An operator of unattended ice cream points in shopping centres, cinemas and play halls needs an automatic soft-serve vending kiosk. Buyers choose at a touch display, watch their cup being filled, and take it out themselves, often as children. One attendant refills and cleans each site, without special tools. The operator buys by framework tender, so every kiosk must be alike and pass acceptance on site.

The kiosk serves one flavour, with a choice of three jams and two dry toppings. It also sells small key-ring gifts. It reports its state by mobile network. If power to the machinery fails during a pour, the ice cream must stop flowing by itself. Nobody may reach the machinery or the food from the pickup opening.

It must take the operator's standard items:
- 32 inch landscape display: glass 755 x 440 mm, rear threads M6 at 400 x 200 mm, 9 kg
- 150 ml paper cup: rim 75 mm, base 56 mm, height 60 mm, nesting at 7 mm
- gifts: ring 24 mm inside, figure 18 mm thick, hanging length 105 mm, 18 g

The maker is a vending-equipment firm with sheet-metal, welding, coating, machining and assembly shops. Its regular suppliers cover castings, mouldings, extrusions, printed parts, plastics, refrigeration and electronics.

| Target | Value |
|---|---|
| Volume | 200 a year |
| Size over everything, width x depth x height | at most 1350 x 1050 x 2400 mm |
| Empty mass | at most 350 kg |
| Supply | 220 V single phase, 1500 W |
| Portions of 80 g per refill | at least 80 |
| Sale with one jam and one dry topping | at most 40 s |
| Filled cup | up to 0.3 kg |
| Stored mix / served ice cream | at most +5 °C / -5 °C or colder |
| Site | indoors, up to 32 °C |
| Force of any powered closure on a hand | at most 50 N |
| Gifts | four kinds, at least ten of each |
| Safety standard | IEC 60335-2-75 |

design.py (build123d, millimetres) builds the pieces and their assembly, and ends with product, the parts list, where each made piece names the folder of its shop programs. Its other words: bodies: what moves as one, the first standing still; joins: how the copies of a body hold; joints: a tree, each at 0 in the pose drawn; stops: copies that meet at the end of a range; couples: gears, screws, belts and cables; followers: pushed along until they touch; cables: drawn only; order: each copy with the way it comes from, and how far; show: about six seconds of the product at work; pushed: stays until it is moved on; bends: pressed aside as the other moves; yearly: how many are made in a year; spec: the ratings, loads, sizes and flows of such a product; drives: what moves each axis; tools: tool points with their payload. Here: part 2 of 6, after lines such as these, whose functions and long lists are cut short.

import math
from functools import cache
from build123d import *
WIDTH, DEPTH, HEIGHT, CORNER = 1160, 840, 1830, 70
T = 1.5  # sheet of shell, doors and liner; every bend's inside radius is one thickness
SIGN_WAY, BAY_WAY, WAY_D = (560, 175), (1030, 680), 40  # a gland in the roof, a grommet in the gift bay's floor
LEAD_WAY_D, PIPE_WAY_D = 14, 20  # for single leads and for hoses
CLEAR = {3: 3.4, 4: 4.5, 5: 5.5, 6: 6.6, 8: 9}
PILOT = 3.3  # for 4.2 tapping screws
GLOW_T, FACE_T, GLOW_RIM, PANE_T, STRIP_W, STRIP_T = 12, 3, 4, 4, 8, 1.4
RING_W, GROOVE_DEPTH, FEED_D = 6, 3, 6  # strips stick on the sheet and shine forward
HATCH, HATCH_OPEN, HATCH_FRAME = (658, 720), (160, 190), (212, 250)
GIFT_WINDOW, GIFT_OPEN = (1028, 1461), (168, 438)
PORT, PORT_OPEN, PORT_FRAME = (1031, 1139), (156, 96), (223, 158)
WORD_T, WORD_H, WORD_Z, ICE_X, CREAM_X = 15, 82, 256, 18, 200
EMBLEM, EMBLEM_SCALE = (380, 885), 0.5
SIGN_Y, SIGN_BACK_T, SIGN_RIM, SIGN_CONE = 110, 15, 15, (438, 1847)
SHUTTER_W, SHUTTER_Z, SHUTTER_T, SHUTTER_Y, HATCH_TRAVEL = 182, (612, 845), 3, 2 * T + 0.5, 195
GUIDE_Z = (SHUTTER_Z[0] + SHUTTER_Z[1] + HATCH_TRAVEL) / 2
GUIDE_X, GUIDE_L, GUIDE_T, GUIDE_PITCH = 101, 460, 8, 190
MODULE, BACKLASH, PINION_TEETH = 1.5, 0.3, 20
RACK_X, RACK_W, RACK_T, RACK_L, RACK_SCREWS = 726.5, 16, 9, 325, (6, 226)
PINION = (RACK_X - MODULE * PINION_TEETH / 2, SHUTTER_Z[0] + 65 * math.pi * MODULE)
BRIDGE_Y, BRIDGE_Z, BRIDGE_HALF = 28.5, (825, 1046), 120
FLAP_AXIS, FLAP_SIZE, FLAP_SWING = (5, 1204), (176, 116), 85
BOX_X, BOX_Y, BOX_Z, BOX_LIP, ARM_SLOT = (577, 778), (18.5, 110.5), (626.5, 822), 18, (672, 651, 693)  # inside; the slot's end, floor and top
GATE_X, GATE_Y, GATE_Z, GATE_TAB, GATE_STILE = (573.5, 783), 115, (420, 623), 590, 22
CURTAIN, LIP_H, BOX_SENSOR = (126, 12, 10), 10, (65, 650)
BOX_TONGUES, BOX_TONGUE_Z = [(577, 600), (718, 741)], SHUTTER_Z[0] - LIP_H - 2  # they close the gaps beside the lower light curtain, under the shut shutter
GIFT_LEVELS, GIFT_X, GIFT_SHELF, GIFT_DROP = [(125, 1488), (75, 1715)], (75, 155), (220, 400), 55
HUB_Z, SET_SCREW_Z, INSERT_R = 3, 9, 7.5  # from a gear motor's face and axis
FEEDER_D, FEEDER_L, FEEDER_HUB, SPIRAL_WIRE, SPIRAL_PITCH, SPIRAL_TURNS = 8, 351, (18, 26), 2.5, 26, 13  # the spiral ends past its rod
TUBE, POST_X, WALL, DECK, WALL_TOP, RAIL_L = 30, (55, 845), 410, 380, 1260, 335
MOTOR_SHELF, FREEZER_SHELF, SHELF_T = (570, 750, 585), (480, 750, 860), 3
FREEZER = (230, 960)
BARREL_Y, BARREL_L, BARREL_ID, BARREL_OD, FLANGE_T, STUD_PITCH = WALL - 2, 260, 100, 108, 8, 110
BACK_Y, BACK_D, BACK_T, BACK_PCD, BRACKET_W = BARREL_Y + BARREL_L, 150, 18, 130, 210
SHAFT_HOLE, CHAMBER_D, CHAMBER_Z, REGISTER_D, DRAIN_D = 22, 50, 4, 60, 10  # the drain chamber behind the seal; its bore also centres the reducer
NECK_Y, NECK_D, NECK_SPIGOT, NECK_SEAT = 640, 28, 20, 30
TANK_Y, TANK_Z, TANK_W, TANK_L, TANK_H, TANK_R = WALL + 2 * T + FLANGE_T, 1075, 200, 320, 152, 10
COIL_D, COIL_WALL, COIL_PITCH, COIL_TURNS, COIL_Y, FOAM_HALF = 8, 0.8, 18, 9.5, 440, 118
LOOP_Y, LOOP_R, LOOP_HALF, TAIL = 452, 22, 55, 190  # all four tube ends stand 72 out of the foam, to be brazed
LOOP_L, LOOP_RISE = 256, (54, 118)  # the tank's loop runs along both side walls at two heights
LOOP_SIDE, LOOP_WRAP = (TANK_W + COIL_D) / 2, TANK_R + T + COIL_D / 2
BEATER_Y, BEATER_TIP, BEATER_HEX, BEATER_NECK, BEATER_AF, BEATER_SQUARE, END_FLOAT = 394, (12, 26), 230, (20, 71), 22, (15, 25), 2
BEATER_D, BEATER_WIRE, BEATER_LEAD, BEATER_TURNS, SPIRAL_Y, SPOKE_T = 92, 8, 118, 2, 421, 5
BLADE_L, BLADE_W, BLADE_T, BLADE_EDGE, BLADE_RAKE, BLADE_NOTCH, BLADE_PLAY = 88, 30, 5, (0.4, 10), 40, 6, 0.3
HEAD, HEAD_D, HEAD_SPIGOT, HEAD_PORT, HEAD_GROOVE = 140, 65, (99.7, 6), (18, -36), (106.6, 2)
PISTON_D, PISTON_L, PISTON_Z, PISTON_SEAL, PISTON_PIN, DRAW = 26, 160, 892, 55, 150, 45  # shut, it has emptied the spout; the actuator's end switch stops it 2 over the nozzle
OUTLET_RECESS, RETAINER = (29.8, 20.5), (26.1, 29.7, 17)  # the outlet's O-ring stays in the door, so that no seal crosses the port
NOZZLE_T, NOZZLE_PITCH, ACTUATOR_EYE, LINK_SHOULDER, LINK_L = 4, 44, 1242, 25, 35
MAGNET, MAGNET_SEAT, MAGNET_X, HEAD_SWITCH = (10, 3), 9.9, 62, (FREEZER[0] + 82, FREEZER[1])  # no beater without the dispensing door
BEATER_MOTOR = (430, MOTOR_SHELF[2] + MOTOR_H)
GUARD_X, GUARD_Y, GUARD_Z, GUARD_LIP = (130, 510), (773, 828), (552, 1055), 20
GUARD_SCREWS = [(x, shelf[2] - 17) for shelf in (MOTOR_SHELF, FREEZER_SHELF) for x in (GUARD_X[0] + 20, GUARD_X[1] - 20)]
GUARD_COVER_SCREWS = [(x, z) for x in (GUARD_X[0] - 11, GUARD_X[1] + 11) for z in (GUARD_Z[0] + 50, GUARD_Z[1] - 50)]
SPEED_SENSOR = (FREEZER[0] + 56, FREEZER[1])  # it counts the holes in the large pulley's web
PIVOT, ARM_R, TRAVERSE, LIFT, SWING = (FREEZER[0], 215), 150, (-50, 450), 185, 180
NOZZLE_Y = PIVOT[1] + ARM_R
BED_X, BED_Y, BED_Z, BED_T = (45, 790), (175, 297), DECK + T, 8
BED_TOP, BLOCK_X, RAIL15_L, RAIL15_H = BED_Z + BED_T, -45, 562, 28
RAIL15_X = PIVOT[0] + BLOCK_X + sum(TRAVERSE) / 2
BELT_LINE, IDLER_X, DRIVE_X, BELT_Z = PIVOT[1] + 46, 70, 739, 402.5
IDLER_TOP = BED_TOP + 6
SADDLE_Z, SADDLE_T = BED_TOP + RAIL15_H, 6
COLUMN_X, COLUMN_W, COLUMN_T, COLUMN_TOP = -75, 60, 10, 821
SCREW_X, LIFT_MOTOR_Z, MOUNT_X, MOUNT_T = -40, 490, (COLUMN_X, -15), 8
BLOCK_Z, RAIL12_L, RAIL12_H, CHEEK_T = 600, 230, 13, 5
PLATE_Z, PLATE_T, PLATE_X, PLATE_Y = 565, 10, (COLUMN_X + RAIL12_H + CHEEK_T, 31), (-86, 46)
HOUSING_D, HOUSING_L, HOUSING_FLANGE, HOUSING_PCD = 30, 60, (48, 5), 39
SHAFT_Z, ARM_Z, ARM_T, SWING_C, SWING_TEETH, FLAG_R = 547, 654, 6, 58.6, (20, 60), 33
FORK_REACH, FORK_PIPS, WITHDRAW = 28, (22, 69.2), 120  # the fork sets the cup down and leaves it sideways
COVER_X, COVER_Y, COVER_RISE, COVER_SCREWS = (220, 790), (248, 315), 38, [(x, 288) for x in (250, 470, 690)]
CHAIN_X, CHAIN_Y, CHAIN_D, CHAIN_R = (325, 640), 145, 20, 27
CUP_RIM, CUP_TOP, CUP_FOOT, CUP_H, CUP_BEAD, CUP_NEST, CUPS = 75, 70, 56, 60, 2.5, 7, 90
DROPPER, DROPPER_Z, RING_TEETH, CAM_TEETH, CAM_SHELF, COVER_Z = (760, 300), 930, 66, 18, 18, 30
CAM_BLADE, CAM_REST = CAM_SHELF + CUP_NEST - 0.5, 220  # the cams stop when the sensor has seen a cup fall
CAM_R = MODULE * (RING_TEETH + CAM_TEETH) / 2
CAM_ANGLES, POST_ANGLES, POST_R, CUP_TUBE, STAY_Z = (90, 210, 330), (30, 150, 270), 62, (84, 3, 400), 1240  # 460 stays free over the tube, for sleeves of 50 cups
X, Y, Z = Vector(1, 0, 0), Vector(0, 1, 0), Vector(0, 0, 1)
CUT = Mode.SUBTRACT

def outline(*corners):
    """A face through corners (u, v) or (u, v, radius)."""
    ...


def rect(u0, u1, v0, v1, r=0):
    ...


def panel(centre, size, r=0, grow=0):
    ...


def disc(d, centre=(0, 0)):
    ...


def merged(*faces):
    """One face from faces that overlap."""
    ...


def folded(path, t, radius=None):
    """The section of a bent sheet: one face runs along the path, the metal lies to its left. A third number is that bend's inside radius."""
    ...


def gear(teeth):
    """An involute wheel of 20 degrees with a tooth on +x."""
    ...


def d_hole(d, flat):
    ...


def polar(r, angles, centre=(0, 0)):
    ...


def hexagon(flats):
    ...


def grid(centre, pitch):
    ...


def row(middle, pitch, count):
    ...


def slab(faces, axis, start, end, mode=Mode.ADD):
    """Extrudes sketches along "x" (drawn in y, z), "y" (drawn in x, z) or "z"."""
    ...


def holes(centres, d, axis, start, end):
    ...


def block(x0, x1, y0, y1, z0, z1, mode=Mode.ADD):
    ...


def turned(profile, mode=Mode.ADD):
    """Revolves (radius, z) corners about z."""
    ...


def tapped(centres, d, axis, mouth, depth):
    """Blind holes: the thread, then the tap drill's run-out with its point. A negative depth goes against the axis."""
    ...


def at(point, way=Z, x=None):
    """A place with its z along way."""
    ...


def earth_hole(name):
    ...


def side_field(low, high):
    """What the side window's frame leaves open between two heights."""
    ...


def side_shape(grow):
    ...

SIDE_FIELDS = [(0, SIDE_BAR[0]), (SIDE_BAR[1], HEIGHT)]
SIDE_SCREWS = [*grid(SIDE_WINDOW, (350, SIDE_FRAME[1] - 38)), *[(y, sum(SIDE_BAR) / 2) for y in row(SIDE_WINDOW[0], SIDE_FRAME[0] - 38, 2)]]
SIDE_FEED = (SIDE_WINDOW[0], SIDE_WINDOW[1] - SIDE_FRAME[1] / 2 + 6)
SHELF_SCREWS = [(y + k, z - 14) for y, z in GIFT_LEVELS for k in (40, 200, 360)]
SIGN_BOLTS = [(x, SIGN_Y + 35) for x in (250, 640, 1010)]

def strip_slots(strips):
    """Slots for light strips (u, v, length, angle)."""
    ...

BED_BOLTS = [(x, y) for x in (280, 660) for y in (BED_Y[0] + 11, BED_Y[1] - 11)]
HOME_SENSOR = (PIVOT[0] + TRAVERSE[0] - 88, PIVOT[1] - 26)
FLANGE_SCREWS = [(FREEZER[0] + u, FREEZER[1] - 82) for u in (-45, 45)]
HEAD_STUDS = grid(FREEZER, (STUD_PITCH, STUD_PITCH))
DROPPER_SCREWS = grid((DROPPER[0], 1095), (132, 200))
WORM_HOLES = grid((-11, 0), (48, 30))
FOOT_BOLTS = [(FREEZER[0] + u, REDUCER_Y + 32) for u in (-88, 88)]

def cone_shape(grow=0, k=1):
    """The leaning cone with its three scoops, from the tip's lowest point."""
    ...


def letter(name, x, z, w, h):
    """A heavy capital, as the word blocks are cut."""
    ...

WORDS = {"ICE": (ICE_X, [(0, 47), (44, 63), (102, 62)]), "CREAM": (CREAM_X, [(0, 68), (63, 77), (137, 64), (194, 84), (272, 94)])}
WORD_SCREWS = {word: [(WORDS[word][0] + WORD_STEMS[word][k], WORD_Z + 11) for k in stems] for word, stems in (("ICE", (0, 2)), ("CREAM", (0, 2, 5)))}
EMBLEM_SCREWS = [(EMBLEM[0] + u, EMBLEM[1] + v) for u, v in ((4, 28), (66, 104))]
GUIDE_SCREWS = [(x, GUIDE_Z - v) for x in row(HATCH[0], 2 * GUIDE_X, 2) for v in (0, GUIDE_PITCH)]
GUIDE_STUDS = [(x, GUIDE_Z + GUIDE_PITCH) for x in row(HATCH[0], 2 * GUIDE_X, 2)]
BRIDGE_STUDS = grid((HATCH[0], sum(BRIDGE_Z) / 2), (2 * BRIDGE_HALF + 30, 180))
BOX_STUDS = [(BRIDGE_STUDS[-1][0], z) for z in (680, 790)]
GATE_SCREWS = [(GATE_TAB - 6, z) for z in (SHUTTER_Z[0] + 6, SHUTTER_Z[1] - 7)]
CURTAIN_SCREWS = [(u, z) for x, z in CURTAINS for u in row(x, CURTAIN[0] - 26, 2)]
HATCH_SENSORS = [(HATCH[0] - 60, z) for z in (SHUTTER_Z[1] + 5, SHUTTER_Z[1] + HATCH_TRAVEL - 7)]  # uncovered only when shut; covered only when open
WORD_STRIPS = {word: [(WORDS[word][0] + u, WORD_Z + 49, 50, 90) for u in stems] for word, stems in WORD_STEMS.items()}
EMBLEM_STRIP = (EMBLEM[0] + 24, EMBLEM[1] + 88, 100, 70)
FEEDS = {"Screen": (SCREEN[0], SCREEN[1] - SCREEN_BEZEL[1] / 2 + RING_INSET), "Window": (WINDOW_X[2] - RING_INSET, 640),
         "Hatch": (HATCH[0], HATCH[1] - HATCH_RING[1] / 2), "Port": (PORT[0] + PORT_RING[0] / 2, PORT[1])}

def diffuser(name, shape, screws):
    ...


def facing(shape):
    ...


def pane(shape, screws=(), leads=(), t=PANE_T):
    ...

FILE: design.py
@cache
def make_port_bezel():
    return facing(panel(PORT, PORT_FRAME, 10) - panel(PORT, PORT_OPEN, 4, GLOW_RIM))


@cache
def make_gift_pane():
    return pane(panel(GIFT_WINDOW, (GIFT_OPEN[0] + 36, GIFT_OPEN[1] + 20), 5), t=3)


@cache
def make_side_diffuser():
    return diffuser("Side", side_shape(GLOW_RIM) - [side_field(*f) for f in SIDE_FIELDS], SIDE_SCREWS)


@cache
def make_side_bezel():
    return facing(side_shape(0) - [side_field(*f) for f in SIDE_FIELDS])


@cache
def make_side_pane():
    return pane(side_shape(-4), SIDE_SCREWS, [SIDE_FEED])


def pocket_ends(strip):
    """The centres of the round ends of a light strip's pocket."""
    u, v, length, angle = strip
    return polar(length / 2 - 2, (angle + 180, angle), (u, v))


def light_block(shape, screws, lights):
    with BuildPart() as piece:
        slab(shape, "y", -WORD_T, 0)
        slab([panel((0, 0), (length + 6, STRIP_W + 2), STRIP_W / 2 + 1).moved(Location((u, v, 0), angle)) for u, v, length, angle in lights], "y", -GROOVE_DEPTH, 0, CUT)
        tapped(screws, 4, "y", 0, -10)
    return piece.part


def word_block(word):
    x, spans = WORDS[word]
    return light_block(merged(*[letter(name, x + u, WORD_Z, w, WORD_H) for name, (u, w) in zip(word, spans)]), WORD_SCREWS[word], WORD_STRIPS[word])


@cache
def make_short_light_block():
    return word_block("ICE")


@cache
def make_long_light_block():
    return word_block("CREAM")


@cache
def make_emblem():
    return light_block(cone_shape(k=EMBLEM_SCALE).moved(Location((*EMBLEM, 0))), EMBLEM_SCREWS, [EMBLEM_STRIP])


# ---------------------------------------------------------------- Roof sign

SIGN_SCREWS = [(190, 1890), (370, 1890), (600, 1890), (1030, 1890), (505, 2100)]
SIGN_STRIPS = [(280, 1900, 100, 0), (810, 1900, 300, 0), (478, 2000, 100, 75)]


def sign_left(g):
    return merged(rect(152 - g, 216 + g, 1846 - g, 1984 + g, 24 + g), disc(142 + 2 * g, (266, 1915)), rect(296 - g, 398 + g, 1849 - g, 1981 + g, 22 + g), rect(200, 320, 1868 - g, 1965 + g))


def sign_right(g):
    last = outline((918 - g, 1853 - g, 22 + g), (1070 + g, 1853 - g, 22 + g), (1070 + g, 1992 + g, 30 + g), (1014 - g / 2, 1992 + g, 16 + g), (990, 1961 + 1.6 * g, 4),
                   (966 + g / 2, 1992 + g, 16 + g), (918 - g, 1992 + g, 22 + g))
    return merged(disc(140 + 2 * g, (599, 1917)), rect(625 - g, 742 + g, 1851 - g, 1983 + g, 26 + g), rect(730 - g, 838 + g, 1852 - g, 1986 + g, 24 + g),
                  outline((808 - 1.4 * g, 1851 - g, 16 + g), (952 + 1.4 * g, 1851 - g, 16 + g), (904 + 0.7 * g, 1990 + g, 24 + g), (856 - 0.7 * g, 1990 + g, 24 + g)), last, rect(610, 940, 1864 - g, 1975 + g))


def sign_cone(g):
    return cone_shape(g).moved(Location((SIGN_CONE[0], SIGN_CONE[1] + 3, 0)))


@cache
def make_sign_stand():
    with BuildPart() as stand:
        slab(folded([(SIGN_Y, 1925), (SIGN_Y, HEIGHT), (SIGN_Y + 60, HEIGHT)], 2), "x", 170, 1050)
        slab(outline((415, 1925), (560, 1925), (540, 2115, 12), (450, 2115, 12)), "y", SIGN_Y, SIGN_Y + 2)
        holes(SIGN_SCREWS, CLEAR[4], "y", SIGN_Y, SIGN_Y + 2)
        holes([(u, v) for u, v, length, angle in SIGN_STRIPS], 8, "y", SIGN_Y, SIGN_Y + 2)
        holes(SIGN_BOLTS, CLEAR[6], "z", HEIGHT, HEIGHT + 2)
        slab(panel(SIGN_WAY, (70, 70), 10), "z", HEIGHT, HEIGHT + 2, CUT)
    return stand.part


@cache
def make_sign_back():
    with BuildPart() as back:
        slab(merged(sign_left(SIGN_RIM), sign_cone(SIGN_RIM), sign_right(SIGN_RIM), rect(500, 600, 1915, 1992)), "y", SIGN_Y - SIGN_BACK_T, SIGN_Y)
        slab([*strip_slots(SIGN_STRIPS), rect(0, WIDTH, 0, HEIGHT + 1)], "y", 0, SIGN_Y, CUT)
        holes(SIGN_SCREWS, 4, "y", 0, SIGN_Y)
    return back.part


def sign_light(shape):
    with BuildPart() as light:
        slab(shape, "y", SIGN_Y - SIGN_BACK_T - GLOW_T, SIGN_Y - SIGN_BACK_T)
    return light.part


@cache
def make_sign_left_light():
    return sign_light(sign_left(0))


@cache
def make_sign_cone_light():
    return sign_light(sign_cone(0))


@cache
def make_sign_right_light():
    return sign_light(sign_right(0))


# ---------------------------------------------------------------- Hatch and gift port

REBATE = (GUIDE_X - SHUTTER_W / 2 - 0.3, SHUTTER_Z[1] + HATCH_TRAVEL - SHUTTER_Z[0], SHUTTER_T + 1)  # from the screws, long, deep
GUIDE_EDGES = (-11, 16)


@cache
def make_hatch_backplate():
    with BuildPart() as plate:
        slab(rect(*row(HATCH[0], 2 * BRIDGE_HALF + 52, 2), GUIDE_Z - GUIDE_L / 2 - 10, GUIDE_Z + GUIDE_L / 2, 5), "y", T, 2 * T)
        slab([panel(HATCH, HATCH_OPEN, 3), disc(FEED_D, FEEDS["Hatch"])], "y", T, 2 * T, CUT)
        holes(GUIDE_SCREWS, CLEAR[4], "y", T, 2 * T)
        holes(GUIDE_STUDS + BOX_STUDS + BRIDGE_STUDS, 4, "y", T, 2 * T)
        earth_hole("Hatch backplate")
    return plate.part


@cache
def make_shutter():
    with BuildPart() as shutter:
        slab(rect(HATCH[0] - SHUTTER_W / 2, HATCH[0] + SHUTTER_W / 2, *SHUTTER_Z, 4), "y", SHUTTER_Y, SHUTTER_Y + SHUTTER_T)
        holes([(RACK_X + 8, SHUTTER_Z[0] + v) for v in RACK_SCREWS] + GATE_SCREWS, 3, "y", 0, 10)
    return shutter.part


@cache
def make_delivery_box():  # the cup comes in from the left; its corners are welded shut and the beads left out
    (x0, x1), (y0, y1), (z0, z1), (end, low, high) = BOX_X, BOX_Y, BOX_Z, ARM_SLOT
    with BuildPart() as box:
        slab(folded([(y0, z1 + BOX_LIP), (y0, z1), (y1, z1), (y1, z0), (y0, z0), (y0, z0 - BOX_LIP)], T), "x", x0, x1 - T)
        slab(folded([(x1 - 20, y1), (x1, y1), (x1, 2 * T), (x1 + 26, 2 * T)], T), "z", z0 + T, z1 - T)
        for span in BOX_TONGUES:
            slab(folded([(y0, z0 - BOX_LIP), (y0, BOX_TONGUE_Z), (SHUTTER_Y + 0.5, BOX_TONGUE_Z)], T), "x", *span)
        slab(rect(x0 - 10, end, low, high, 3), "y", y1, y1 + T, CUT)
        holes(CURTAIN_SCREWS, CLEAR[3], "y", y0, y0 + T)
        holes(BOX_STUDS, CLEAR[4], "y", 2 * T, 3 * T)
        holes([BOX_SENSOR], CLEAR[8], "x", x1, x1 + T)
    return box.part


@cache
def make_inner_gate():
    (x0, x1), face = GATE_X, SHUTTER_Y + SHUTTER_T
    with BuildPart() as gate:
        slab(folded([(x1, GATE_Y - 15), (x1, GATE_Y), (x0, GATE_Y), (x0, face + 2 * T)], T), "z", *GATE_Z)
        slab(folded([(x0, GATE_STILE), (x0, face), (GATE_TAB, face)], T), "z", *SHUTTER_Z)
        holes(GATE_SCREWS, CLEAR[3], "y", face, face + T)
    return gate.part


@cache
def make_hatch_guide():  # lies along x with its door face up; the rebate's ends stop the shutter
    with BuildPart() as guide:
        block(-GUIDE_L / 2, GUIDE_L / 2, *GUIDE_EDGES, -GUIDE_T, 0)
        slab(rect(-REBATE[1] / 2, REBATE[1] / 2, REBATE[0], 30, 3), "z", -REBATE[2], 0, CUT)
        holes([(x, 0) for x in row(0, GUIDE_PITCH, 3)], CLEAR[4], "z", -GUIDE_T, 0)
    return guide.part


RACK_GAPS = range(20, 69)


@cache
def make_rack():  # along z, its pitch line on x = 0, the teeth toward -x
    step, lean = math.pi * MODULE, math.tan(math.radians(20))
    mouth, root = step / 4 + BACKLASH / 4 + MODULE * lean, step / 4 + BACKLASH / 4 - 1.25 * MODULE * lean
    with BuildPart() as rack:
        block(-MODULE, RACK_W - MODULE, 0, RACK_T, 0, RACK_L)
        slab([outline((-MODULE, k * step - mouth), (1.25 * MODULE, k * step - root), (1.25 * MODULE, k * step + root), (-MODULE, k * step + mouth)) for k in RACK_GAPS], "y", 0, RACK_T, CUT)
        holes([(8, v) for v in RACK_SCREWS], CLEAR[3], "y", 0, RACK_T)
    return rack.part


def hub_socket():
    """For a gear motor's D shaft, with a heat-set insert over its flat."""
    slab(d_hole(8.2, 3.1), "z", 0, 15.5, CUT)
    holes([(0, SET_SCREW_Z)], 4.2, "x", 0, 10)
    holes([(0, SET_SCREW_Z)], 5, "x", INSERT_R - 4, 10)


@cache
def make_hatch_pinion():  # from the motor's face
    with BuildPart() as pinion:
        slab(disc(18), "z", 3.5, 13)
        slab(gear(PINION_TEETH), "z", 13, 21)
        hub_socket()
    return pinion.part


@cache
def make_hatch_bridge():
    x0, x1 = row(HATCH[0], 2 * BRIDGE_HALF, 2)
    with BuildPart() as bridge:
        slab(folded([(x0 - 26, 2 * T), (x0, 2 * T), (x0, BRIDGE_Y - 3), (x1, BRIDGE_Y - 3), (x1, 2 * T), (x1 + 26, 2 * T)], 3), "z", *BRIDGE_Z)
        holes(BRIDGE_STUDS + [(PINION[0] + u, PINION[1] + v) for u, v in WORM_HOLES], CLEAR[4], "y", 0, BRIDGE_Y)
        holes([PINION], 20, "y", 0, BRIDGE_Y)
        holes(HATCH_SENSORS, 8, "y", 0, BRIDGE_Y)
    return bridge.part


@cache
def make_gift_flap():
    with BuildPart() as flap:
        slab(panel((PORT[0], FLAP_AXIS[1] - 5 - FLAP_SIZE[1] / 2), FLAP_SIZE, 4), "y", T, 2 * T)
    return flap.part


@cache
def make_gift_shelf():  # from its front left corner
    (w, d), t = GIFT_SHELF, 2
    with BuildPart() as shelf:
        slab(folded([(d, -GIFT_DROP - 45), (d, 0), (0, 0), (0, -42)], t), "x", 2 * t, w)
        slab(folded([(20, 0), (0, 0), (0, -25)], t), "y", 2 * t, d - 2 * t)
        holes([(y - GIFT_LEVELS[0][0], z - GIFT_LEVELS[0][1]) for y, z in SHELF_SCREWS[:3]], CLEAR[4], "x", 0, t)
        holes([(x, -GIFT_DROP) for x in GIFT_X], 20, "y", d - t, d)
        holes([(x + v, u - GIFT_DROP) for x in GIFT_X for u, v in WORM_HOLES], CLEAR[4], "y", d - t, d)
    return shelf.part


@cache
def make_feeder_hub():
    with BuildPart() as hub:
        slab(disc(FEEDER_HUB[0]), "z", 0, FEEDER_HUB[1])
        chamfer(hub.edges().filter_by(GeomType.CIRCLE), 0.5)
        holes([(0, 0)], FEEDER_D, "z", 0, FEEDER_HUB[1])
        holes([(0, SET_SCREW_Z - HUB_Z)], 4, "x", 0, FEEDER_HUB[0])
    return hub.part


@cache
def make_feeder_rod():
    with BuildPart() as rod:
        slab(disc(FEEDER_D), "z", 0, FEEDER_L)
    return rod.part


def coil(radius, pitch, turns, d, bore=0):
    path = Edge.make_helix(pitch, pitch * turns, radius)
    with BuildPart() as wound:
        with BuildSketch(Plane(path @ 0, z_dir=Y)) as section:
            Circle(d / 2)
            if bore:
                Circle(bore / 2, mode=CUT)
        sweep(section.sketch, path, is_frenet=True)
    return wound.part


@cache
def make_feeder_spiral():
    return coil((FEEDER_D + SPIRAL_WIRE) / 2, SPIRAL_PITCH, SPIRAL_TURNS, SPIRAL_WIRE)


# ---------------------------------------------------------------- Freezer
# Pieces on the cylinder's axis are drawn along z, which points rearward; their y points down.

@cache
def make_cylinder():
    with BuildPart() as cylinder:
        turned([(BARREL_ID / 2, 0), (BARREL_OD / 2, 0), (BARREL_OD / 2, BARREL_L), (BARREL_ID / 2, BARREL_L)])
        holes([(0, NECK_Y - BARREL_Y)], NECK_SPIGOT, "y", -BARREL_OD, 0)
    return cylinder.part


@cache
def make_front_flange():
    x, z = FREEZER
    mast = ACTUATOR_EYE - 8
    with BuildPart() as flange:
        slab(outline((x - 75, z - 95, 10), (x + 75, z - 95, 10), (x + 75, z + 75, 10), (x + 22, z + 75, 10), (x + 22, mast + 22, 10), (x - 22, mast + 22, 10), (x - 22, z + 75, 10), (x - 75, z + 75, 10)),
             "y", WALL + T, WALL + T + FLANGE_T)
        holes([FREEZER], BARREL_OD + 0.3, "y", WALL, TANK_Y)
        holes([*HEAD_STUDS, (x, ACTUATOR_EYE)], 8, "y", WALL, TANK_Y)
        holes(FLANGE_SCREWS, 6, "y", WALL, TANK_Y)
    return flange.part


BACK_SPIGOT = (BARREL_ID - 0.1, 3)
BACK_SCREWS = polar(BACK_PCD / 2, (45, 135, 225, 315))


@cache
def make_cylinder_back():  # the seal runs on its front face; what passes it leaves by the drain and never reaches the reducer
    r, h, top = BACK_SPIGOT[0] / 2, BACK_SPIGOT[1], BACK_T + SHELF_T - 0.2
    with BuildPart() as back:
        turned([(SHAFT_HOLE / 2 + 1, -h), (r - 0.5, -h), (r, 0.5 - h), (r, 0), (BACK_D / 2, 0), (BACK_D / 2, BACK_T), (REGISTER_D / 2, BACK_T), (REGISTER_D / 2, top),
                (CHAMBER_D / 2 + 0.5, top), (CHAMBER_D / 2, top - 0.5), (CHAMBER_D / 2, CHAMBER_Z), (SHAFT_HOLE / 2, CHAMBER_Z), (SHAFT_HOLE / 2, 1 - h)])
        holes(BACK_SCREWS, 8, "z", 0, BACK_T)
        holes([(0, BACK_T / 2)], DRAIN_D - 1, "y", 0, BACK_D)
        slab(panel((0, BACK_D / 2), (30, 2)), "z", 0, BACK_T, CUT)
        holes([(0, BACK_T / 2)], DRAIN_D, "y", BACK_D / 2 - 11, BACK_D)
    return back.part


NECK_L = TANK_Z - FREEZER[1] - BARREL_OD / 2
NECK_OUTSIDE = [(NECK_SPIGOT / 2 - 0.05, -3.5), (NECK_SPIGOT / 2 - 0.05, 0), (NECK_D / 2, 0), (NECK_D / 2, NECK_L), (12.5, NECK_L), (12.5, NECK_L + T)]
NECK_BORES = (15, 21.5)
FEED_TUBE = (21.3, 2, 175)


@cache
def make_feed_neck():
    (narrow, wide), top = NECK_BORES, NECK_L + T
    with BuildPart() as neck:
        turned([*NECK_OUTSIDE, (wide / 2, top), (wide / 2, top - NECK_SEAT), (narrow / 2, top - NECK_SEAT), (narrow / 2, -3.5)])
    return neck.part


@cache
def make_feed_tube():  # mix enters by the side hole, air by the top
    d, wall, length = FEED_TUBE
    with BuildPart() as tube:
        slab(disc(d) - disc(d - 2 * wall), "z", 0, length)
        holes([(0, NECK_SEAT + 5)], 6, "x", 0, d)
    return tube.part


TANK_X, TANK_TOP = row(FREEZER[0], TANK_W, 2), TANK_Z + TANK_H


def tank_section():
    return outline((TANK_X[0], TANK_TOP), (TANK_X[0], TANK_Z, TANK_R + T), (TANK_X[1], TANK_Z, TANK_R + T), (TANK_X[1], TANK_TOP))


@cache
def make_tank_trough():
    with BuildPart() as trough:
        slab(folded([(TANK_X[0], TANK_TOP), (TANK_X[0], TANK_Z), (TANK_X[1], TANK_Z), (TANK_X[1], TANK_TOP)], T, TANK_R), "y", TANK_Y, TANK_Y + TANK_L)
        holes([(FREEZER[0], NECK_Y)], 25.2, "z", TANK_Z, TANK_Z + T)
    return trough.part


@cache
def make_tank_end():
    with BuildPart() as end:
        slab(tank_section(), "y", 0, T)
    return end.part


PROBE = (FREEZER[0] + 50, 560)


@cache
def make_tank_lid():
    x0, x1, top = TANK_X[0] - 3.5, TANK_X[1] + 3.5, TANK_TOP + T
    with BuildPart() as lid:
        slab(folded([(x1, top - 16), (x1, top), (x0, top), (x0, top - 16)], T), "y", TANK_Y - T, TANK_Y + TANK_L + T)
        slab(folded([(TANK_Y + TANK_L + 5, top - 16), (TANK_Y + TANK_L + 5, top), (TANK_Y + 100, top)], T), "x", x0 + 2 * T, x1 - 2 * T)
        holes([PROBE], CLEAR[8], "z", TANK_TOP, top)
    return lid.part


@cache
def make_freezer_bracket():
    y = BACK_Y + BACK_T
    with BuildPart() as bracket:
        slab(folded([(y + 30, TANK_Z), (y, TANK_Z), (y, FREEZER_SHELF[2]), (y + 55, FREEZER_SHELF[2])], SHELF_T), "x", *row(FREEZER[0], BRACKET_W, 2))
        holes([FREEZER], REGISTER_D + 0.3, "y", y, y + SHELF_T)
        holes([(FREEZER[0] + u, FREEZER[1] + v) for u, v in BACK_SCREWS], CLEAR[8], "y", y, y + SHELF_T)
        holes(FOOT_BOLTS, CLEAR[8], "z", FREEZER_SHELF[2], FREEZER_SHELF[2] + SHELF_T)
    return bracket.part


COIL_R = (BARREL_OD + COIL_D) / 2


@cache
def make_evaporator():  # its tails leave at the bottom and at the top
    bore = COIL_D - 2 * COIL_WALL
    with BuildPart() as evaporator:
        add(coil(COIL_R, COIL_PITCH, COIL_TURNS, COIL_D, bore).rotate(Axis.Z, 90))
        slab([(disc(COIL_D, end) - disc(bore, end)).faces()[0] for end in ((COIL_R, 0), (-COIL_R, COIL_PITCH * COIL_TURNS))], "x", 0, TAIL)
    return evaporator.part


def wall_run(side, y):
    """Corners (x, y, z, radius) from one leg under the tank's floor to the next: up a side wall, along it and back."""
    x, back, (low, high) = side * LOOP_SIDE, y + 2 * LOOP_R, LOOP_RISE
    return [(x, y, 0, LOOP_WRAP), (x, y, high, LOOP_R), (x, LOOP_L, high, LOOP_R), (x, LOOP_L, low, LOOP_R), (x, back, low, LOOP_R), (x, back, 0, LOOP_WRAP)]


LOOP_CORNERS = [(TAIL, 0, 0, 0), *wall_run(-1, 0), *wall_run(1, 2 * LOOP_R), *[(-LOOP_HALF - LOOP_R, k * LOOP_R, 0, LOOP_R) for k in (4, 6)], (TAIL, 6 * LOOP_R, 0, 0)]


@cache
def make_tank_loop():  # four legs under the tank's floor, ending 38 short of the feed neck; the mix sinks along the cold side walls and so turns over
    corners, radii = [Vector(*corner[:3]) for corner in LOOP_CORNERS], [corner[3] for corner in LOOP_CORNERS]
    ways = [(b - a).normalized() for a, b in zip(corners, corners[1:])]
    with BuildPart() as loop:
        with BuildLine() as path:
            for k, way in enumerate(ways):
                start, end = corners[k] + way * radii[k], corners[k + 1] - way * radii[k + 1]
                if k:
                    TangentArc(corners[k] - ways[k - 1] * radii[k], start, tangent=ways[k - 1])
                if start != end:
                    Line(start, end)
        with BuildSketch(Plane((TAIL, 0, 0), z_dir=X)):
            Circle(COIL_D / 2)
            Circle(COIL_D / 2 - COIL_WALL, mode=CUT)
        sweep(path=path.line)
    return loop.part


LOOP_Z, TAIL_X, COIL_PROBE = TANK_Z - COIL_D / 2, FREEZER[0] + TAIL, (COIL_Y + 4.25 * COIL_PITCH, FREEZER[1])  # the probe touches the cylinder between two turns
COIL_ENDS = [(TAIL_X, COIL_Y, FREEZER[1] - COIL_R), (TAIL_X, COIL_Y + COIL_PITCH * COIL_TURNS, FREEZER[1] + COIL_R)]
LOOP_ENDS = [(TAIL_X, LOOP_Y + k * 6 * LOOP_R, LOOP_Z) for k in (0, 1)]
FOAM_Y, FOAM_Z = (TANK_Y + 2, TANK_Y + TANK_L + 21), (872, TANK_TOP - 20)


def foam_block():
    """The jig's hollow, drafted both ways from its middle."""
    (y0, y1), (z0, z1) = FOAM_Y, FOAM_Z
    section = lambda k: outline((y0 + k, z0 + k), (BACK_Y - k, z0 + k), (BACK_Y - k, TANK_Z + 4 + k), (y1 - k, TANK_Z + 4 + k), (y1 - k, z1 - k), (y0 + k, z1 - k))
    with BuildPart() as lump:
        for side in (-1, 1):
            ends = [section(k).moved(Location(X * (FREEZER[0] + side * u)) * Plane.YZ.location) for u, k in ((0, 0), (FOAM_HALF, 3))]
            loft(ends, ruled=True)
    return lump.part


def foam_insert():
    """The room of cylinder, coils, neck and tank, which stand in the jig."""
    r = COIL_D / 2 + 0.2
    front, step, rear = LOOP_Y - r, LOOP_Y + 4 * LOOP_R + r, LOOP_Y + LOOP_L + r
    foot, low, high = LOOP_Z - r, LOOP_Z + LOOP_RISE[0] - r, LOOP_Z + LOOP_RISE[1] + r
    with BuildPart() as room:
        slab(disc(BARREL_OD + 2 * COIL_D + 0.4, FREEZER), "y", FOAM_Y[0], BACK_Y)
        slab(disc(NECK_D + 0.4, (FREEZER[0], NECK_Y)), "z", FREEZER[1], TANK_Z)
        slab([*[disc(COIL_D + 1, end[1:]) for end in COIL_ENDS + LOOP_ENDS], disc(5.2, COIL_PROBE)], "x", FREEZER[0], FREEZER[0] + FOAM_HALF)
        block(*row(FREEZER[0], 2 * (LOOP_HALF + LOOP_R) + COIL_D + 1, 2), FOAM_Y[0], BACK_Y, TANK_Z - COIL_D - 0.2, TANK_Z)
        slab(outline((front, foot), (step, foot), (step, low), (rear, low), (rear, high), (front, high)), "x", *row(FREEZER[0], TANK_W + COIL_D + 2 * r, 2))
        slab(tank_section(), "y", FOAM_Y[0], TANK_Y + TANK_L + T)
    return room.part


@cache
def make_foam_jacket():  # polyurethane, foamed in place
    with BuildPart() as jacket:
        add(foam_block())
        add(foam_insert(), mode=CUT)
    return jacket.part


BEATER_L = BEATER_TIP[1] + BEATER_HEX + BEATER_NECK[1]
BEATER_TIP_D, BEATER_NECK_D = BEATER_TIP[0] - 0.1, BEATER_NECK[0]


@cache
def make_beater_shaft():
    tip, neck = BEATER_TIP[1], BEATER_TIP[1] + BEATER_HEX
    with BuildPart() as shaft:
        turned([(0, 0), (BEATER_TIP_D / 2 - 1, 0), (BEATER_TIP_D / 2, 1), (BEATER_TIP_D / 2, tip), (0, tip)])
        with BuildSketch(Plane.XY.offset(tip)):
            RegularPolygon(BEATER_AF / 2, 6, major_radius=False)
        extrude(amount=BEATER_HEX)
        turned([(0, neck), (BEATER_NECK_D / 2, neck), (BEATER_NECK_D / 2, BEATER_L - 1), (BEATER_NECK_D / 2 - 1, BEATER_L), (0, BEATER_L)])
        slab(disc(30) - panel((0, 0), (BEATER_SQUARE[0], BEATER_SQUARE[0])), "z", BEATER_L - BEATER_SQUARE[1], BEATER_L, CUT)
    return shaft.part


SPIRAL_R, SPOKE_ANGLES = (BEATER_D - BEATER_WIRE) / 2, range(60, 360 * BEATER_TURNS, 120)


@cache
def make_beater_spiral():  # it runs 4 clear of the wall and drives the ice cream toward the door
    return coil(SPIRAL_R, BEATER_LEAD, BEATER_TURNS, BEATER_WIRE)


BLADE_AT = Location((BARREL_ID / 2 - 0.05, 0, 0), -90 - BLADE_RAKE) * Rot(180, 0, 0)  # a blade's x runs from its edge to its heel, its y toward the shaft
SPOKE_PITCH = BEATER_LEAD / 3


@cache
def make_beater_spoke():  # one arm carries the spiral, one fork a blade; the other fork stirs the core
    reach = SPIRAL_R - BEATER_WIRE / 2
    fork = outline((14, -4.5, 1), (33, -4.5, 4), (44, 30), (24, 36), (14, 11, 1)) - rect(0, BLADE_W - BLADE_NOTCH, -BLADE_PLAY, BLADE_T + BLADE_PLAY)
    forks = [-(Rot(0, 0, angle) * BLADE_AT * fork.faces()[0]) for angle in (120, 240)]
    with BuildPart() as spoke:
        slab(merged(disc(36), (disc(2 * reach) & rect(0, BEATER_D, -9, 9)).faces()[0], *forks) - hexagon(BEATER_AF + 0.2), "z", -SPOKE_T / 2, SPOKE_T / 2)
    return spoke.part


BLADE_SECTION = [(0, 0), (BLADE_W, 0), (BLADE_W, BLADE_T), (BLADE_EDGE[1], BLADE_T), (0, BLADE_EDGE[0])]


@cache
def make_scraper_blade():  # rocks in its two forks, so that the ice cream presses its bevelled edge on the wall; it lifts out for washing
    with BuildPart() as blade:
        slab(outline(*BLADE_SECTION), "z", -BLADE_L / 2, BLADE_L / 2)
        slab([panel((BLADE_W, z), (2 * BLADE_NOTCH, SPOKE_T + 2 * BLADE_PLAY)) for z in row(0, SPOKE_PITCH, 2)], "y", 0, BLADE_T, CUT)
    return blade.part


PISTON_AT = NOZZLE_Y - BARREL_Y
LEAD_IN_ANGLE, LEAD_IN_L, LEAD_IN_EDGE = 20, 5, 1  # the piston's O-ring enters by a cone with rounded edges, ISO 3601-2
MOUTH_R = PISTON_D / 2 + LEAD_IN_L * math.tan(math.radians(LEAD_IN_ANGLE))
TIP_DEPTH = BARREL_Y + HEAD_SPIGOT[1] - BEATER_Y + END_FLOAT


@cache
def make_dispensing_door():  # z = 0 bears on the cylinder's end
    spigot, high = HEAD_SPIGOT
    with BuildPart() as head:
        slab(panel((0, 0), (HEAD, HEAD), 12), "z", -HEAD_D, 0)
        slab(disc(spigot), "z", 0, high)
        slab(disc(HEAD_GROOVE[0]) - disc(spigot), "z", -HEAD_GROOVE[1], 0, CUT)
        holes(grid((0, 0), (STUD_PITCH, STUD_PITCH)), CLEAR[8], "z", -HEAD_D, 0)
        holes([(0, 0)], BEATER_TIP[0], "z", high - TIP_DEPTH, high)
        holes([(0, -HEAD_PORT[1])], HEAD_PORT[0], "z", PISTON_AT, high)
        holes([(MAGNET_X, 0)], MAGNET_SEAT, "z", -MAGNET[1] - 0.5, 0)
        with Locations(at((0, -HEAD / 2, PISTON_AT), -Y)):
            turned([(0, -HEAD), (PISTON_D / 2, -HEAD), (PISTON_D / 2, -LEAD_IN_L, LEAD_IN_EDGE), (MOUTH_R, 0, LEAD_IN_EDGE), (MOUTH_R + 2, 0), (MOUTH_R + 2, 1), (0, 1)], CUT)
        holes([(0, PISTON_AT)], OUTLET_RECESS[0], "y", HEAD / 2 - OUTLET_RECESS[1], HEAD)
        tapped([(x, PISTON_AT) for x in row(0, NOZZLE_PITCH, 2)], 4, "y", HEAD / 2, -10)
    return head.part


PISTON_R, SEAL_GROOVE, PISTON_SOCKET = PISTON_D / 2 - 0.1, (22, 3.4), (12.2, 22)


@cache
def make_piston():
    r, s, (floor, w) = PISTON_R, PISTON_SOCKET[0] / 2, SEAL_GROOVE
    low, high = row(PISTON_SEAL, w, 2)
    with BuildPart() as piston:
        turned([(0, 0), (r - 1.2, 0), (r, 3), (r, low), (floor / 2, low), (floor / 2, high), (r, high), (r, PISTON_L - 1), (r - 1, PISTON_L), (0, PISTON_L)])
        slab(outline((-s, r + 1), (-s, -s, s), (s, -s, s), (s, r + 1)), "z", PISTON_L - PISTON_SOCKET[1], PISTON_L, CUT)  # open to the rear, so that the piston slides forward off the rod
        holes([(0, PISTON_PIN)], 6.1, "x", -PISTON_D, PISTON_D)
    return piston.part


@cache
def make_seal_retainer():
    with BuildPart() as retainer:
        slab(disc(RETAINER[1]) - disc(RETAINER[0]), "z", 0, RETAINER[2])
    return retainer.part


@cache
def make_star_nozzle():
    with BuildPart() as nozzle:
        slab(panel((0, 0), (60, 36), 10), "z", -NOZZLE_T, 0)
        slab(outline(*[(*polar(13.5 if k % 2 else 6, (30 * k,))[0], 1) for k in range(12)]), "z", -NOZZLE_T, 0, CUT)
        holes([(x, 0) for x in row(0, NOZZLE_PITCH, 2)], CLEAR[4], "z", -NOZZLE_T, 0)
    return nozzle.part


POST_SIZE = (20, 8.5, WALL + T - NOZZLE_Y - 6)


@cache
def make_actuator_post():
    with BuildPart() as post:
        slab(disc(POST_SIZE[0]), "z", 0, POST_SIZE[2])
        chamfer(post.edges().filter_by(GeomType.CIRCLE), 0.5)
        holes([(0, 0)], POST_SIZE[1], "z", 0, POST_SIZE[2])
    return post.part


@cache
def make_belt_guard():
    (x0, x1), (y0, y1), (z0, z1) = GUARD_X, GUARD_Y, GUARD_Z
    with BuildPart() as guard:
        slab(folded([(x0 - GUARD_LIP, y1 - T), (x0, y1 - T), (x0, y0), (x1, y0), (x1, y1 - T), (x1 + GUARD_LIP, y1 - T)], T), "z", z0 + 2 * T, z1 - 2 * T)
        slab(folded([(y1, z1), (y0, z1), (y0, z0), (y1, z0)], T), "x", x0 + 2 * T, x1 - 2 * T)
        slab([disc(30, FREEZER), panel(BEATER_MOTOR, (70, 30), 15), disc(CLEAR[8], SPEED_SENSOR)], "y", y0, y0 + T, CUT)
        holes(GUARD_SCREWS, CLEAR[4], "y", y0, y0 + T)
        holes(GUARD_COVER_SCREWS, PILOT, "y", y1 - T, y1)
    return guard.part

@cache
def make_guard_cover():
    with BuildPart() as cover:
        slab(rect(GUARD_X[0] - GUARD_LIP, GUARD_X[1] + GUARD_LIP, *GUARD_Z, 5), "y", GUARD_Y[1], GUARD_Y[1] + 1)
        holes(GUARD_COVER_SCREWS, CLEAR[4], "y", GUARD_Y[1], GUARD_Y[1] + 1)
    return cover.part


# ---------------------------------------------------------------- Cup carrier
# What rides on the traverse is drawn about the arm's pivot.

RAIL15_HOLES, RAIL12_HOLES = row(0, 60, 10), row(0, 25, 9)
RAIL12_Z = BLOCK_Z + LIFT / 2
BUFFERS = [(x, PIVOT[1]) for x in row(RAIL15_X, RAIL15_L + 15.4, 2)]
NEMA23, NEMA17 = (47.14, 47.14), (31, 31)
IDLER_SCREWS = [(IDLER_X + u, BELT_LINE + 20) for u in (-8, 24)]
BLOCK15_HOLES, BLOCK12_HOLES = grid((BLOCK_X, 0), (26, 26)), grid((0, BLOCK_Z), (20, 20))
COLUMN_SCREWS = [(COLUMN_X - COLUMN_T / 2, y) for y in (-17, 17)]
CLAMP_SCREWS = [(BLOCK_X + u, 26) for u in (-12, 12)]
MOUNT_SCREWS = [(y, LIFT_MOTOR_Z + MOUNT_T / 2) for y in (-22, 22)]
CHEEK_SCREWS = [(y, PLATE_Z + PLATE_T / 2) for y in (-17, 17)]
LIFT_STOPS = [(0, z) for z in row(RAIL12_Z, LIFT + 45.4 + 8.5, 2)]  # travel, carriage and a screw's head
LIFT_SENSOR = (17, PLATE_Z - 11)
NUT_SCREWS, HOUSING_SCREWS = polar(8, (45, 135, 225, 315), (SCREW_X, 0)), polar(HOUSING_PCD / 2, (45, 135, 225, 315))
HOOD_SCREWS = [(-34, -76), (-34, 16)]
CHAIN_LOW, CHAIN_HIGH = (BED_Z + 1 + CHAIN_D / 2 + k * CHAIN_R for k in (0, 2))
CHAIN_SCREWS = [(y, CHAIN_HIGH) for y in (-8, 8)]
SWING_PLAY = (23.2, 4.2)  # holes for pilot and screws: the swing motor shifts 0.6 each way to tighten its belt
TRAVERSE_R, SINK = 20 * 3 / math.tau, 6.8


@cache
def make_traverse_bed():
    span = ("z", BED_Z, BED_TOP)
    with BuildPart() as bed:
        slab(rect(*BED_X, *BED_Y, 8), *span)
        holes([(RAIL15_X + u, PIVOT[1]) for u in RAIL15_HOLES] + BUFFERS + IDLER_SCREWS + COVER_SCREWS, 4, *span)
        holes(grid((DRIVE_X, BELT_LINE), NEMA23), 5, *span)
        holes([(DRIVE_X, BELT_LINE)], 38.4, *span)
        holes(BED_BOLTS, CLEAR[6], *span)
        holes([HOME_SENSOR], 8, *span)
    return bed.part


@cache
def make_belt_cover():
    (y0, y1), z = COVER_Y, BED_TOP + COVER_RISE
    with BuildPart() as cover:
        slab(folded([(y0, z + 10), (y0, z), (y1, z), (y1, z - 12)], 1), "x", *COVER_X)
        holes(COVER_SCREWS, CLEAR[4], "z", z, z + 1)
    return cover.part


@cache
def make_chain_trough():
    y0, y1 = row(CHAIN_Y, CHAIN_D + 14, 2)
    with BuildPart() as trough:
        slab(folded([(y0, BED_Z + 20), (y0, BED_Z), (y1, BED_Z), (y1, BED_Z + 20)], 1), "x", *CHAIN_X)
    return trough.part


@cache
def make_chain_bracket():  # takes the drag chain's moving end
    span, y = ("x", COLUMN_X - COLUMN_T - T, COLUMN_X - COLUMN_T), CHAIN_Y - PIVOT[1]
    with BuildPart() as bracket:
        slab(rect(y - 15, 15, CHAIN_HIGH - 15, CHAIN_HIGH + 15, 4), *span)
        holes([(y, CHAIN_HIGH)], PIPE_WAY_D, *span)
        holes(CHAIN_SCREWS, CLEAR[4], *span)
    return bracket.part


@cache
def make_idler_plate():  # slides in its slots to tighten the belt
    with BuildPart() as plate:
        slab(rect(IDLER_X - 22, IDLER_X + 38, BELT_LINE - 12, BELT_LINE + 30, 4), "z", BED_TOP, IDLER_TOP)
        slab([panel(c, (14, CLEAR[4]), CLEAR[4] / 2) for c in IDLER_SCREWS], "z", BED_TOP, IDLER_TOP, CUT)
        holes([(IDLER_X, BELT_LINE)], 5, "z", BED_TOP, IDLER_TOP)
    return plate.part


@cache
def make_saddle():
    span = ("z", SADDLE_Z, SADDLE_Z + SADDLE_T)
    with BuildPart() as saddle:
        slab(rect(-92, -20, -30, 44, 5), *span)
        holes(BLOCK15_HOLES + CLAMP_SCREWS, CLEAR[4], *span)
        holes(COLUMN_SCREWS, CLEAR[5], *span)
    return saddle.part


@cache
def make_belt_clamp():
    run = BELT_LINE - PIVOT[1] - TRAVERSE_R
    with BuildPart() as clamp:
        slab(rect(BLOCK_X - 20, BLOCK_X + 20, 20, 43, 2), "z", BELT_Z - 6, SADDLE_Z)
        block(-100, 0, run - 1.05, run + 0.45, BELT_Z - 4.7, BELT_Z + 4.6, CUT)
        block(-100, 0, run - 0.6, run + 0.45, 0, BELT_Z, CUT)  # the belt's two ends snap in past this lip
        slab([rect(x - 1, x + 1, run, run + 1.7) for x in row(BLOCK_X, 3, 13)], "z", 0, BELT_Z + 4.6, CUT)  # and their teeth lie in these grooves
        holes(CLAMP_SCREWS, PILOT, "z", 0, SADDLE_Z)
    return clamp.part


@cache
def make_column():
    span, foot = ("x", COLUMN_X - COLUMN_T, COLUMN_X), SADDLE_Z + SADDLE_T
    with BuildPart() as column:
        slab(rect(-COLUMN_W / 2, COLUMN_W / 2, foot, COLUMN_TOP), *span)
        holes([(0, RAIL12_Z + v) for v in RAIL12_HOLES], 3, *span)
        holes(LIFT_STOPS, 5, *span)
        holes(CHAIN_SCREWS, 4, *span)
        holes(MOUNT_SCREWS, CLEAR[4], *span)
        holes(CHEEK_SCREWS, 8.5, *span)  # for the key
        holes([LIFT_SENSOR], 8, *span)
        tapped(COLUMN_SCREWS, 5, "z", foot, 12)
    return column.part


def mount_shape():
    (x0, x1), half = MOUNT_X, COLUMN_W / 2
    return outline((x0, -half), (x1, -half, 6), (x1, half, 6), (x0, half))


@cache
def make_lift_mount():
    span = ("z", LIFT_MOTOR_Z, LIFT_MOTOR_Z + MOUNT_T)
    with BuildPart() as mount:
        slab(mount_shape(), *span)
        holes([(SCREW_X, 0)], 22.3, *span)
        holes(grid((SCREW_X, 0), NEMA17), CLEAR[3], *span)
        tapped(MOUNT_SCREWS, 4, "x", COLUMN_X, 12)
    return mount.part


@cache
def make_lift_cheek():
    span = ("x", PLATE_X[0] - CHEEK_T, PLATE_X[0])
    with BuildPart() as cheek:
        slab(rect(-25, 25, PLATE_Z - 16, BLOCK_Z + 18, 3), *span)
        with Locations(*[at((PLATE_X[0], y, z), X) for y, z in BLOCK12_HOLES]):
            CounterSinkHole(CLEAR[3] / 2, SINK / 2, counter_sink_angle=90)
        holes(CHEEK_SCREWS, CLEAR[4], *span)
    return cheek.part


@cache
def make_lift_plate():
    span = ("z", PLATE_Z, PLATE_Z + PLATE_T)
    with BuildPart() as plate:
        slab(rect(*PLATE_X, *PLATE_Y, 6), *span)
        holes([(0, 0)], HOUSING_D, *span)
        holes([(0, -SWING_C)], SWING_PLAY[0], *span)
        holes([(SCREW_X, 0)], 10.5, *span)
        holes(grid((0, -SWING_C), NEMA17), SWING_PLAY[1], *span)
        holes(NUT_SCREWS + HOUSING_SCREWS + HOOD_SCREWS, 3, *span)
        holes([(0, FLAG_R)], 8, *span)
        tapped(CHEEK_SCREWS, 4, "x", PLATE_X[0], 9)
    return plate.part


BEARING = (12, 24, 6)  # 6901-2RS
HOUSING_BORE, HOUSING_R, BEARING_SEAT = 21, HOUSING_D / 2 - 0.03, BEARING[1] - 0.01  # the seats are M7
HOUSING_OUTSIDE = [(HOUSING_R - 0.5, 0), (HOUSING_R, 0.5), (HOUSING_R, PLATE_T), (HOUSING_FLANGE[0] / 2, PLATE_T), (HOUSING_FLANGE[0] / 2, PLATE_T + HOUSING_FLANGE[1]),
                   (HOUSING_R, PLATE_T + HOUSING_FLANGE[1]), (HOUSING_R, HOUSING_L - 0.5), (HOUSING_R - 0.5, HOUSING_L)]


@cache
def make_pivot_housing():
    seat, deep, top = BEARING_SEAT / 2, BEARING[2], HOUSING_L
    with BuildPart() as housing:
        turned([*HOUSING_OUTSIDE, (seat + 0.4, top), (seat, top - 0.4), (seat, top - deep), (HOUSING_BORE / 2, top - deep), (HOUSING_BORE / 2, deep), (seat, deep), (seat, 0.4), (seat + 0.4, 0)])
        holes(HOUSING_SCREWS, CLEAR[3], "z", 0, top)
    return housing.part


SHAFT_L, SHOULDER, SHAFT_D = ARM_Z + ARM_T - 0.2 - SHAFT_Z, PLATE_Z + HOUSING_L - SHAFT_Z, 15
ARM_SEAT, ARM_HOLE, JOURNAL_R = ARM_Z - SHAFT_Z, 10.2, BEARING[0] / 2 - 0.005
SHAFT_FLATS = [(5.5, 0, 17), (4, ARM_SEAT, SHAFT_L)]  # from the axis, from, to
SHAFT_OUTSIDE = [(JOURNAL_R - 0.5, 0), (JOURNAL_R, 0.5), (JOURNAL_R, SHOULDER), (SHAFT_D / 2, SHOULDER), (SHAFT_D / 2, ARM_SEAT), (5, ARM_SEAT), (5, SHAFT_L - 0.4), (4.6, SHAFT_L)]


@cache
def make_pivot_shaft():
    with BuildPart() as shaft:
        turned([(0, 0), *SHAFT_OUTSIDE, (0, SHAFT_L)])
        for x, z0, z1 in SHAFT_FLATS:
            block(x, 10, -10, 10, z0, z1, CUT)
        tapped([(0, 0)], 3, "z", 0, 8)
        tapped([(0, 0)], 5, "z", SHAFT_L, -10)
    return shaft.part


SPACER = (BEARING[0] + 0.2, 15, HOUSING_L - 2 * BEARING[2])


@cache
def make_bearing_spacer():
    with BuildPart() as spacer:
        slab(disc(SPACER[1]) - disc(SPACER[0]), "z", 0, SPACER[2])
    return spacer.part


@cache
def make_swing_flag():
    with BuildPart() as flag:
        slab(merged(disc(16), rect(-5, 5, 0, FLAG_R + 5, 2)), "z", SHAFT_Z - 2, SHAFT_Z)
        holes([(0, 0)], CLEAR[3], "z", 0, SHAFT_Z)
    return flag.part


@cache
def make_cup_arm():  # its fork opens to the side; two pips keep the cup in until the fork has sunk to where the cup is narrower
    span, r, seat = ("z", ARM_Z, ARM_Z + ARM_T), CUP_RIM / 2 + 3, CUP_TOP / 2 + 0.3
    fork = outline((-FORK_REACH, ARM_R - r, 2), (r, ARM_R - r, r), (r, ARM_R + r, r), (-FORK_REACH, ARM_R + r, 2))
    with BuildPart() as arm:
        slab(merged(disc(32), outline((-15, 0), (15, 0), (10, ARM_R), (-10, ARM_R)), fork), *span)
        slab(outline((-FORK_PIPS[0], ARM_R - seat), (seat, ARM_R - seat, seat), (seat, ARM_R + seat, seat), (-FORK_PIPS[0], ARM_R + seat)), *span, CUT)
        slab(rect(-r, 0, *row(ARM_R, FORK_PIPS[1], 2)), *span, CUT)
        slab(d_hole(ARM_HOLE, SHAFT_FLATS[1][0] + 0.1), *span, CUT)
    return arm.part


@cache
def make_drip_hood():
    foot, top = PLATE_Z + PLATE_T, PLATE_Z + HOUSING_L + 6
    with BuildPart() as hood:
        slab(rect(-28, 29, -85, 45, 8), "z", foot, top)
        fillet(hood.faces().sort_by(Axis.Z)[-1].edges(), 4)
        slab([rect(-39, -26, y - 6, y + 6, 3) for x, y in HOOD_SCREWS], "z", foot, foot + 3)
        slab(rect(-26, 27, -83, 43, 6), "z", foot, top - 2.5, CUT)
        holes([(0, 0)], SHAFT_D + 1.5, "z", foot, top)
        holes(HOOD_SCREWS, CLEAR[3], "z", foot, foot + 3)
        slab([rect(y - 7, y + 7, foot - 8, foot + 44, 6) for y in (-SWING_C, FLAG_R - 2)], "x", -30, -24, CUT)  # for the leads
    return hood.part


# ---------------------------------------------------------------- Cup dropper, toppings and jam

CAMS, POSTS = polar(CAM_R, CAM_ANGLES), polar(POST_R, POST_ANGLES)
DROPPER_MOTOR_SCREWS = [(CAMS[0][0] + u, CAMS[0][1] + v) for u, v in WORM_HOLES]
THROAT, JOURNAL = CUP_RIM + 4, 14


def dropper_shape():
    return merged(disc(146), *[disc(60, c) for c in CAMS])


@cache
def make_dropper_bracket():
    back = WALL - DROPPER[1]
    with BuildPart() as bracket:
        slab(folded([(-82, -3), (back, -3), (back, STAY_Z - DROPPER_Z + 3), (-58, STAY_Z - DROPPER_Z + 3)], 3), "x", -78, 78)
        holes([(0, 0)], THROAT + 1, "z", -3, 0)
        holes([(0, 0)], CUP_TUBE[0] + 0.6, "z", 10, STAY_Z)
        holes(CAMS[:1], 14, "z", -3, 0)
        holes(DROPPER_MOTOR_SCREWS, CLEAR[4], "z", -3, 0)
        holes(POSTS, CLEAR[4], "z", -3, 0)
        holes([(x - DROPPER[0], z - DROPPER_Z) for x, z in DROPPER_SCREWS], CLEAR[4], "y", back - 3, back)
    return bracket.part


@cache
def make_dropper_base():
    with BuildPart() as base:
        slab(dropper_shape(), "z", 0, 5)
        slab(disc(85.5), "z", 5, 13.2)
        slab([disc(14, c) for c in POSTS], "z", 5, COVER_Z)
        holes([(0, 0)], THROAT, "z", 0, 14)
        holes(CAMS, JOURNAL + 0.5, "z", 0, 5)
        holes(POSTS, CLEAR[4], "z", 0, COVER_Z)
        holes(DROPPER_MOTOR_SCREWS, 9, "z", 0, 3)
    return base.part


@cache
def make_ring_gear():
    with BuildPart() as ring:
        slab(gear(RING_TEETH) - disc(86), "z", 5, 13)
    return ring.part


@cache
def make_separator_cam():  # in one turn the stack sinks onto the shelf, the blade takes over the second rim, and the wedge strips the lowest cup off
    reach, core = CAM_R - CUP_TOP / 2 - 0.5, CAM_R - CUP_RIM / 2 - 2.5
    sector = lambda half: (disc(2 * reach) & outline((0, 0), *polar(60, (-half, -half / 2, 0, half / 2, half)))).faces()[0]
    blade, toe = CAM_SHELF + CUP_BEAD + 1, CAM_SHELF - 2
    with BuildPart() as cam:
        slab(sector(50), "z", toe, blade)
        slab(outline((-22, toe), (22, toe), (22, blade)), "x", 0, reach, CUT)
        slab(disc(JOURNAL), "z", 0.5, COVER_Z + 4.5)
        slab(gear(CAM_TEETH), "z", 5, 13.5)
        slab(disc(2 * core), "z", 13.5, COVER_Z - 0.5)
        slab(sector(115).rotate(Axis.Z, 180), "z", CAM_SHELF - 3, CAM_SHELF)
        slab(sector(100), "z", blade, CAM_BLADE)
        slab(d_hole(8.2, 3.1).rotate(Axis.Z, -CAM_ANGLES[0] - CAM_REST), "z", 0, 13, CUT)
    return cam.part
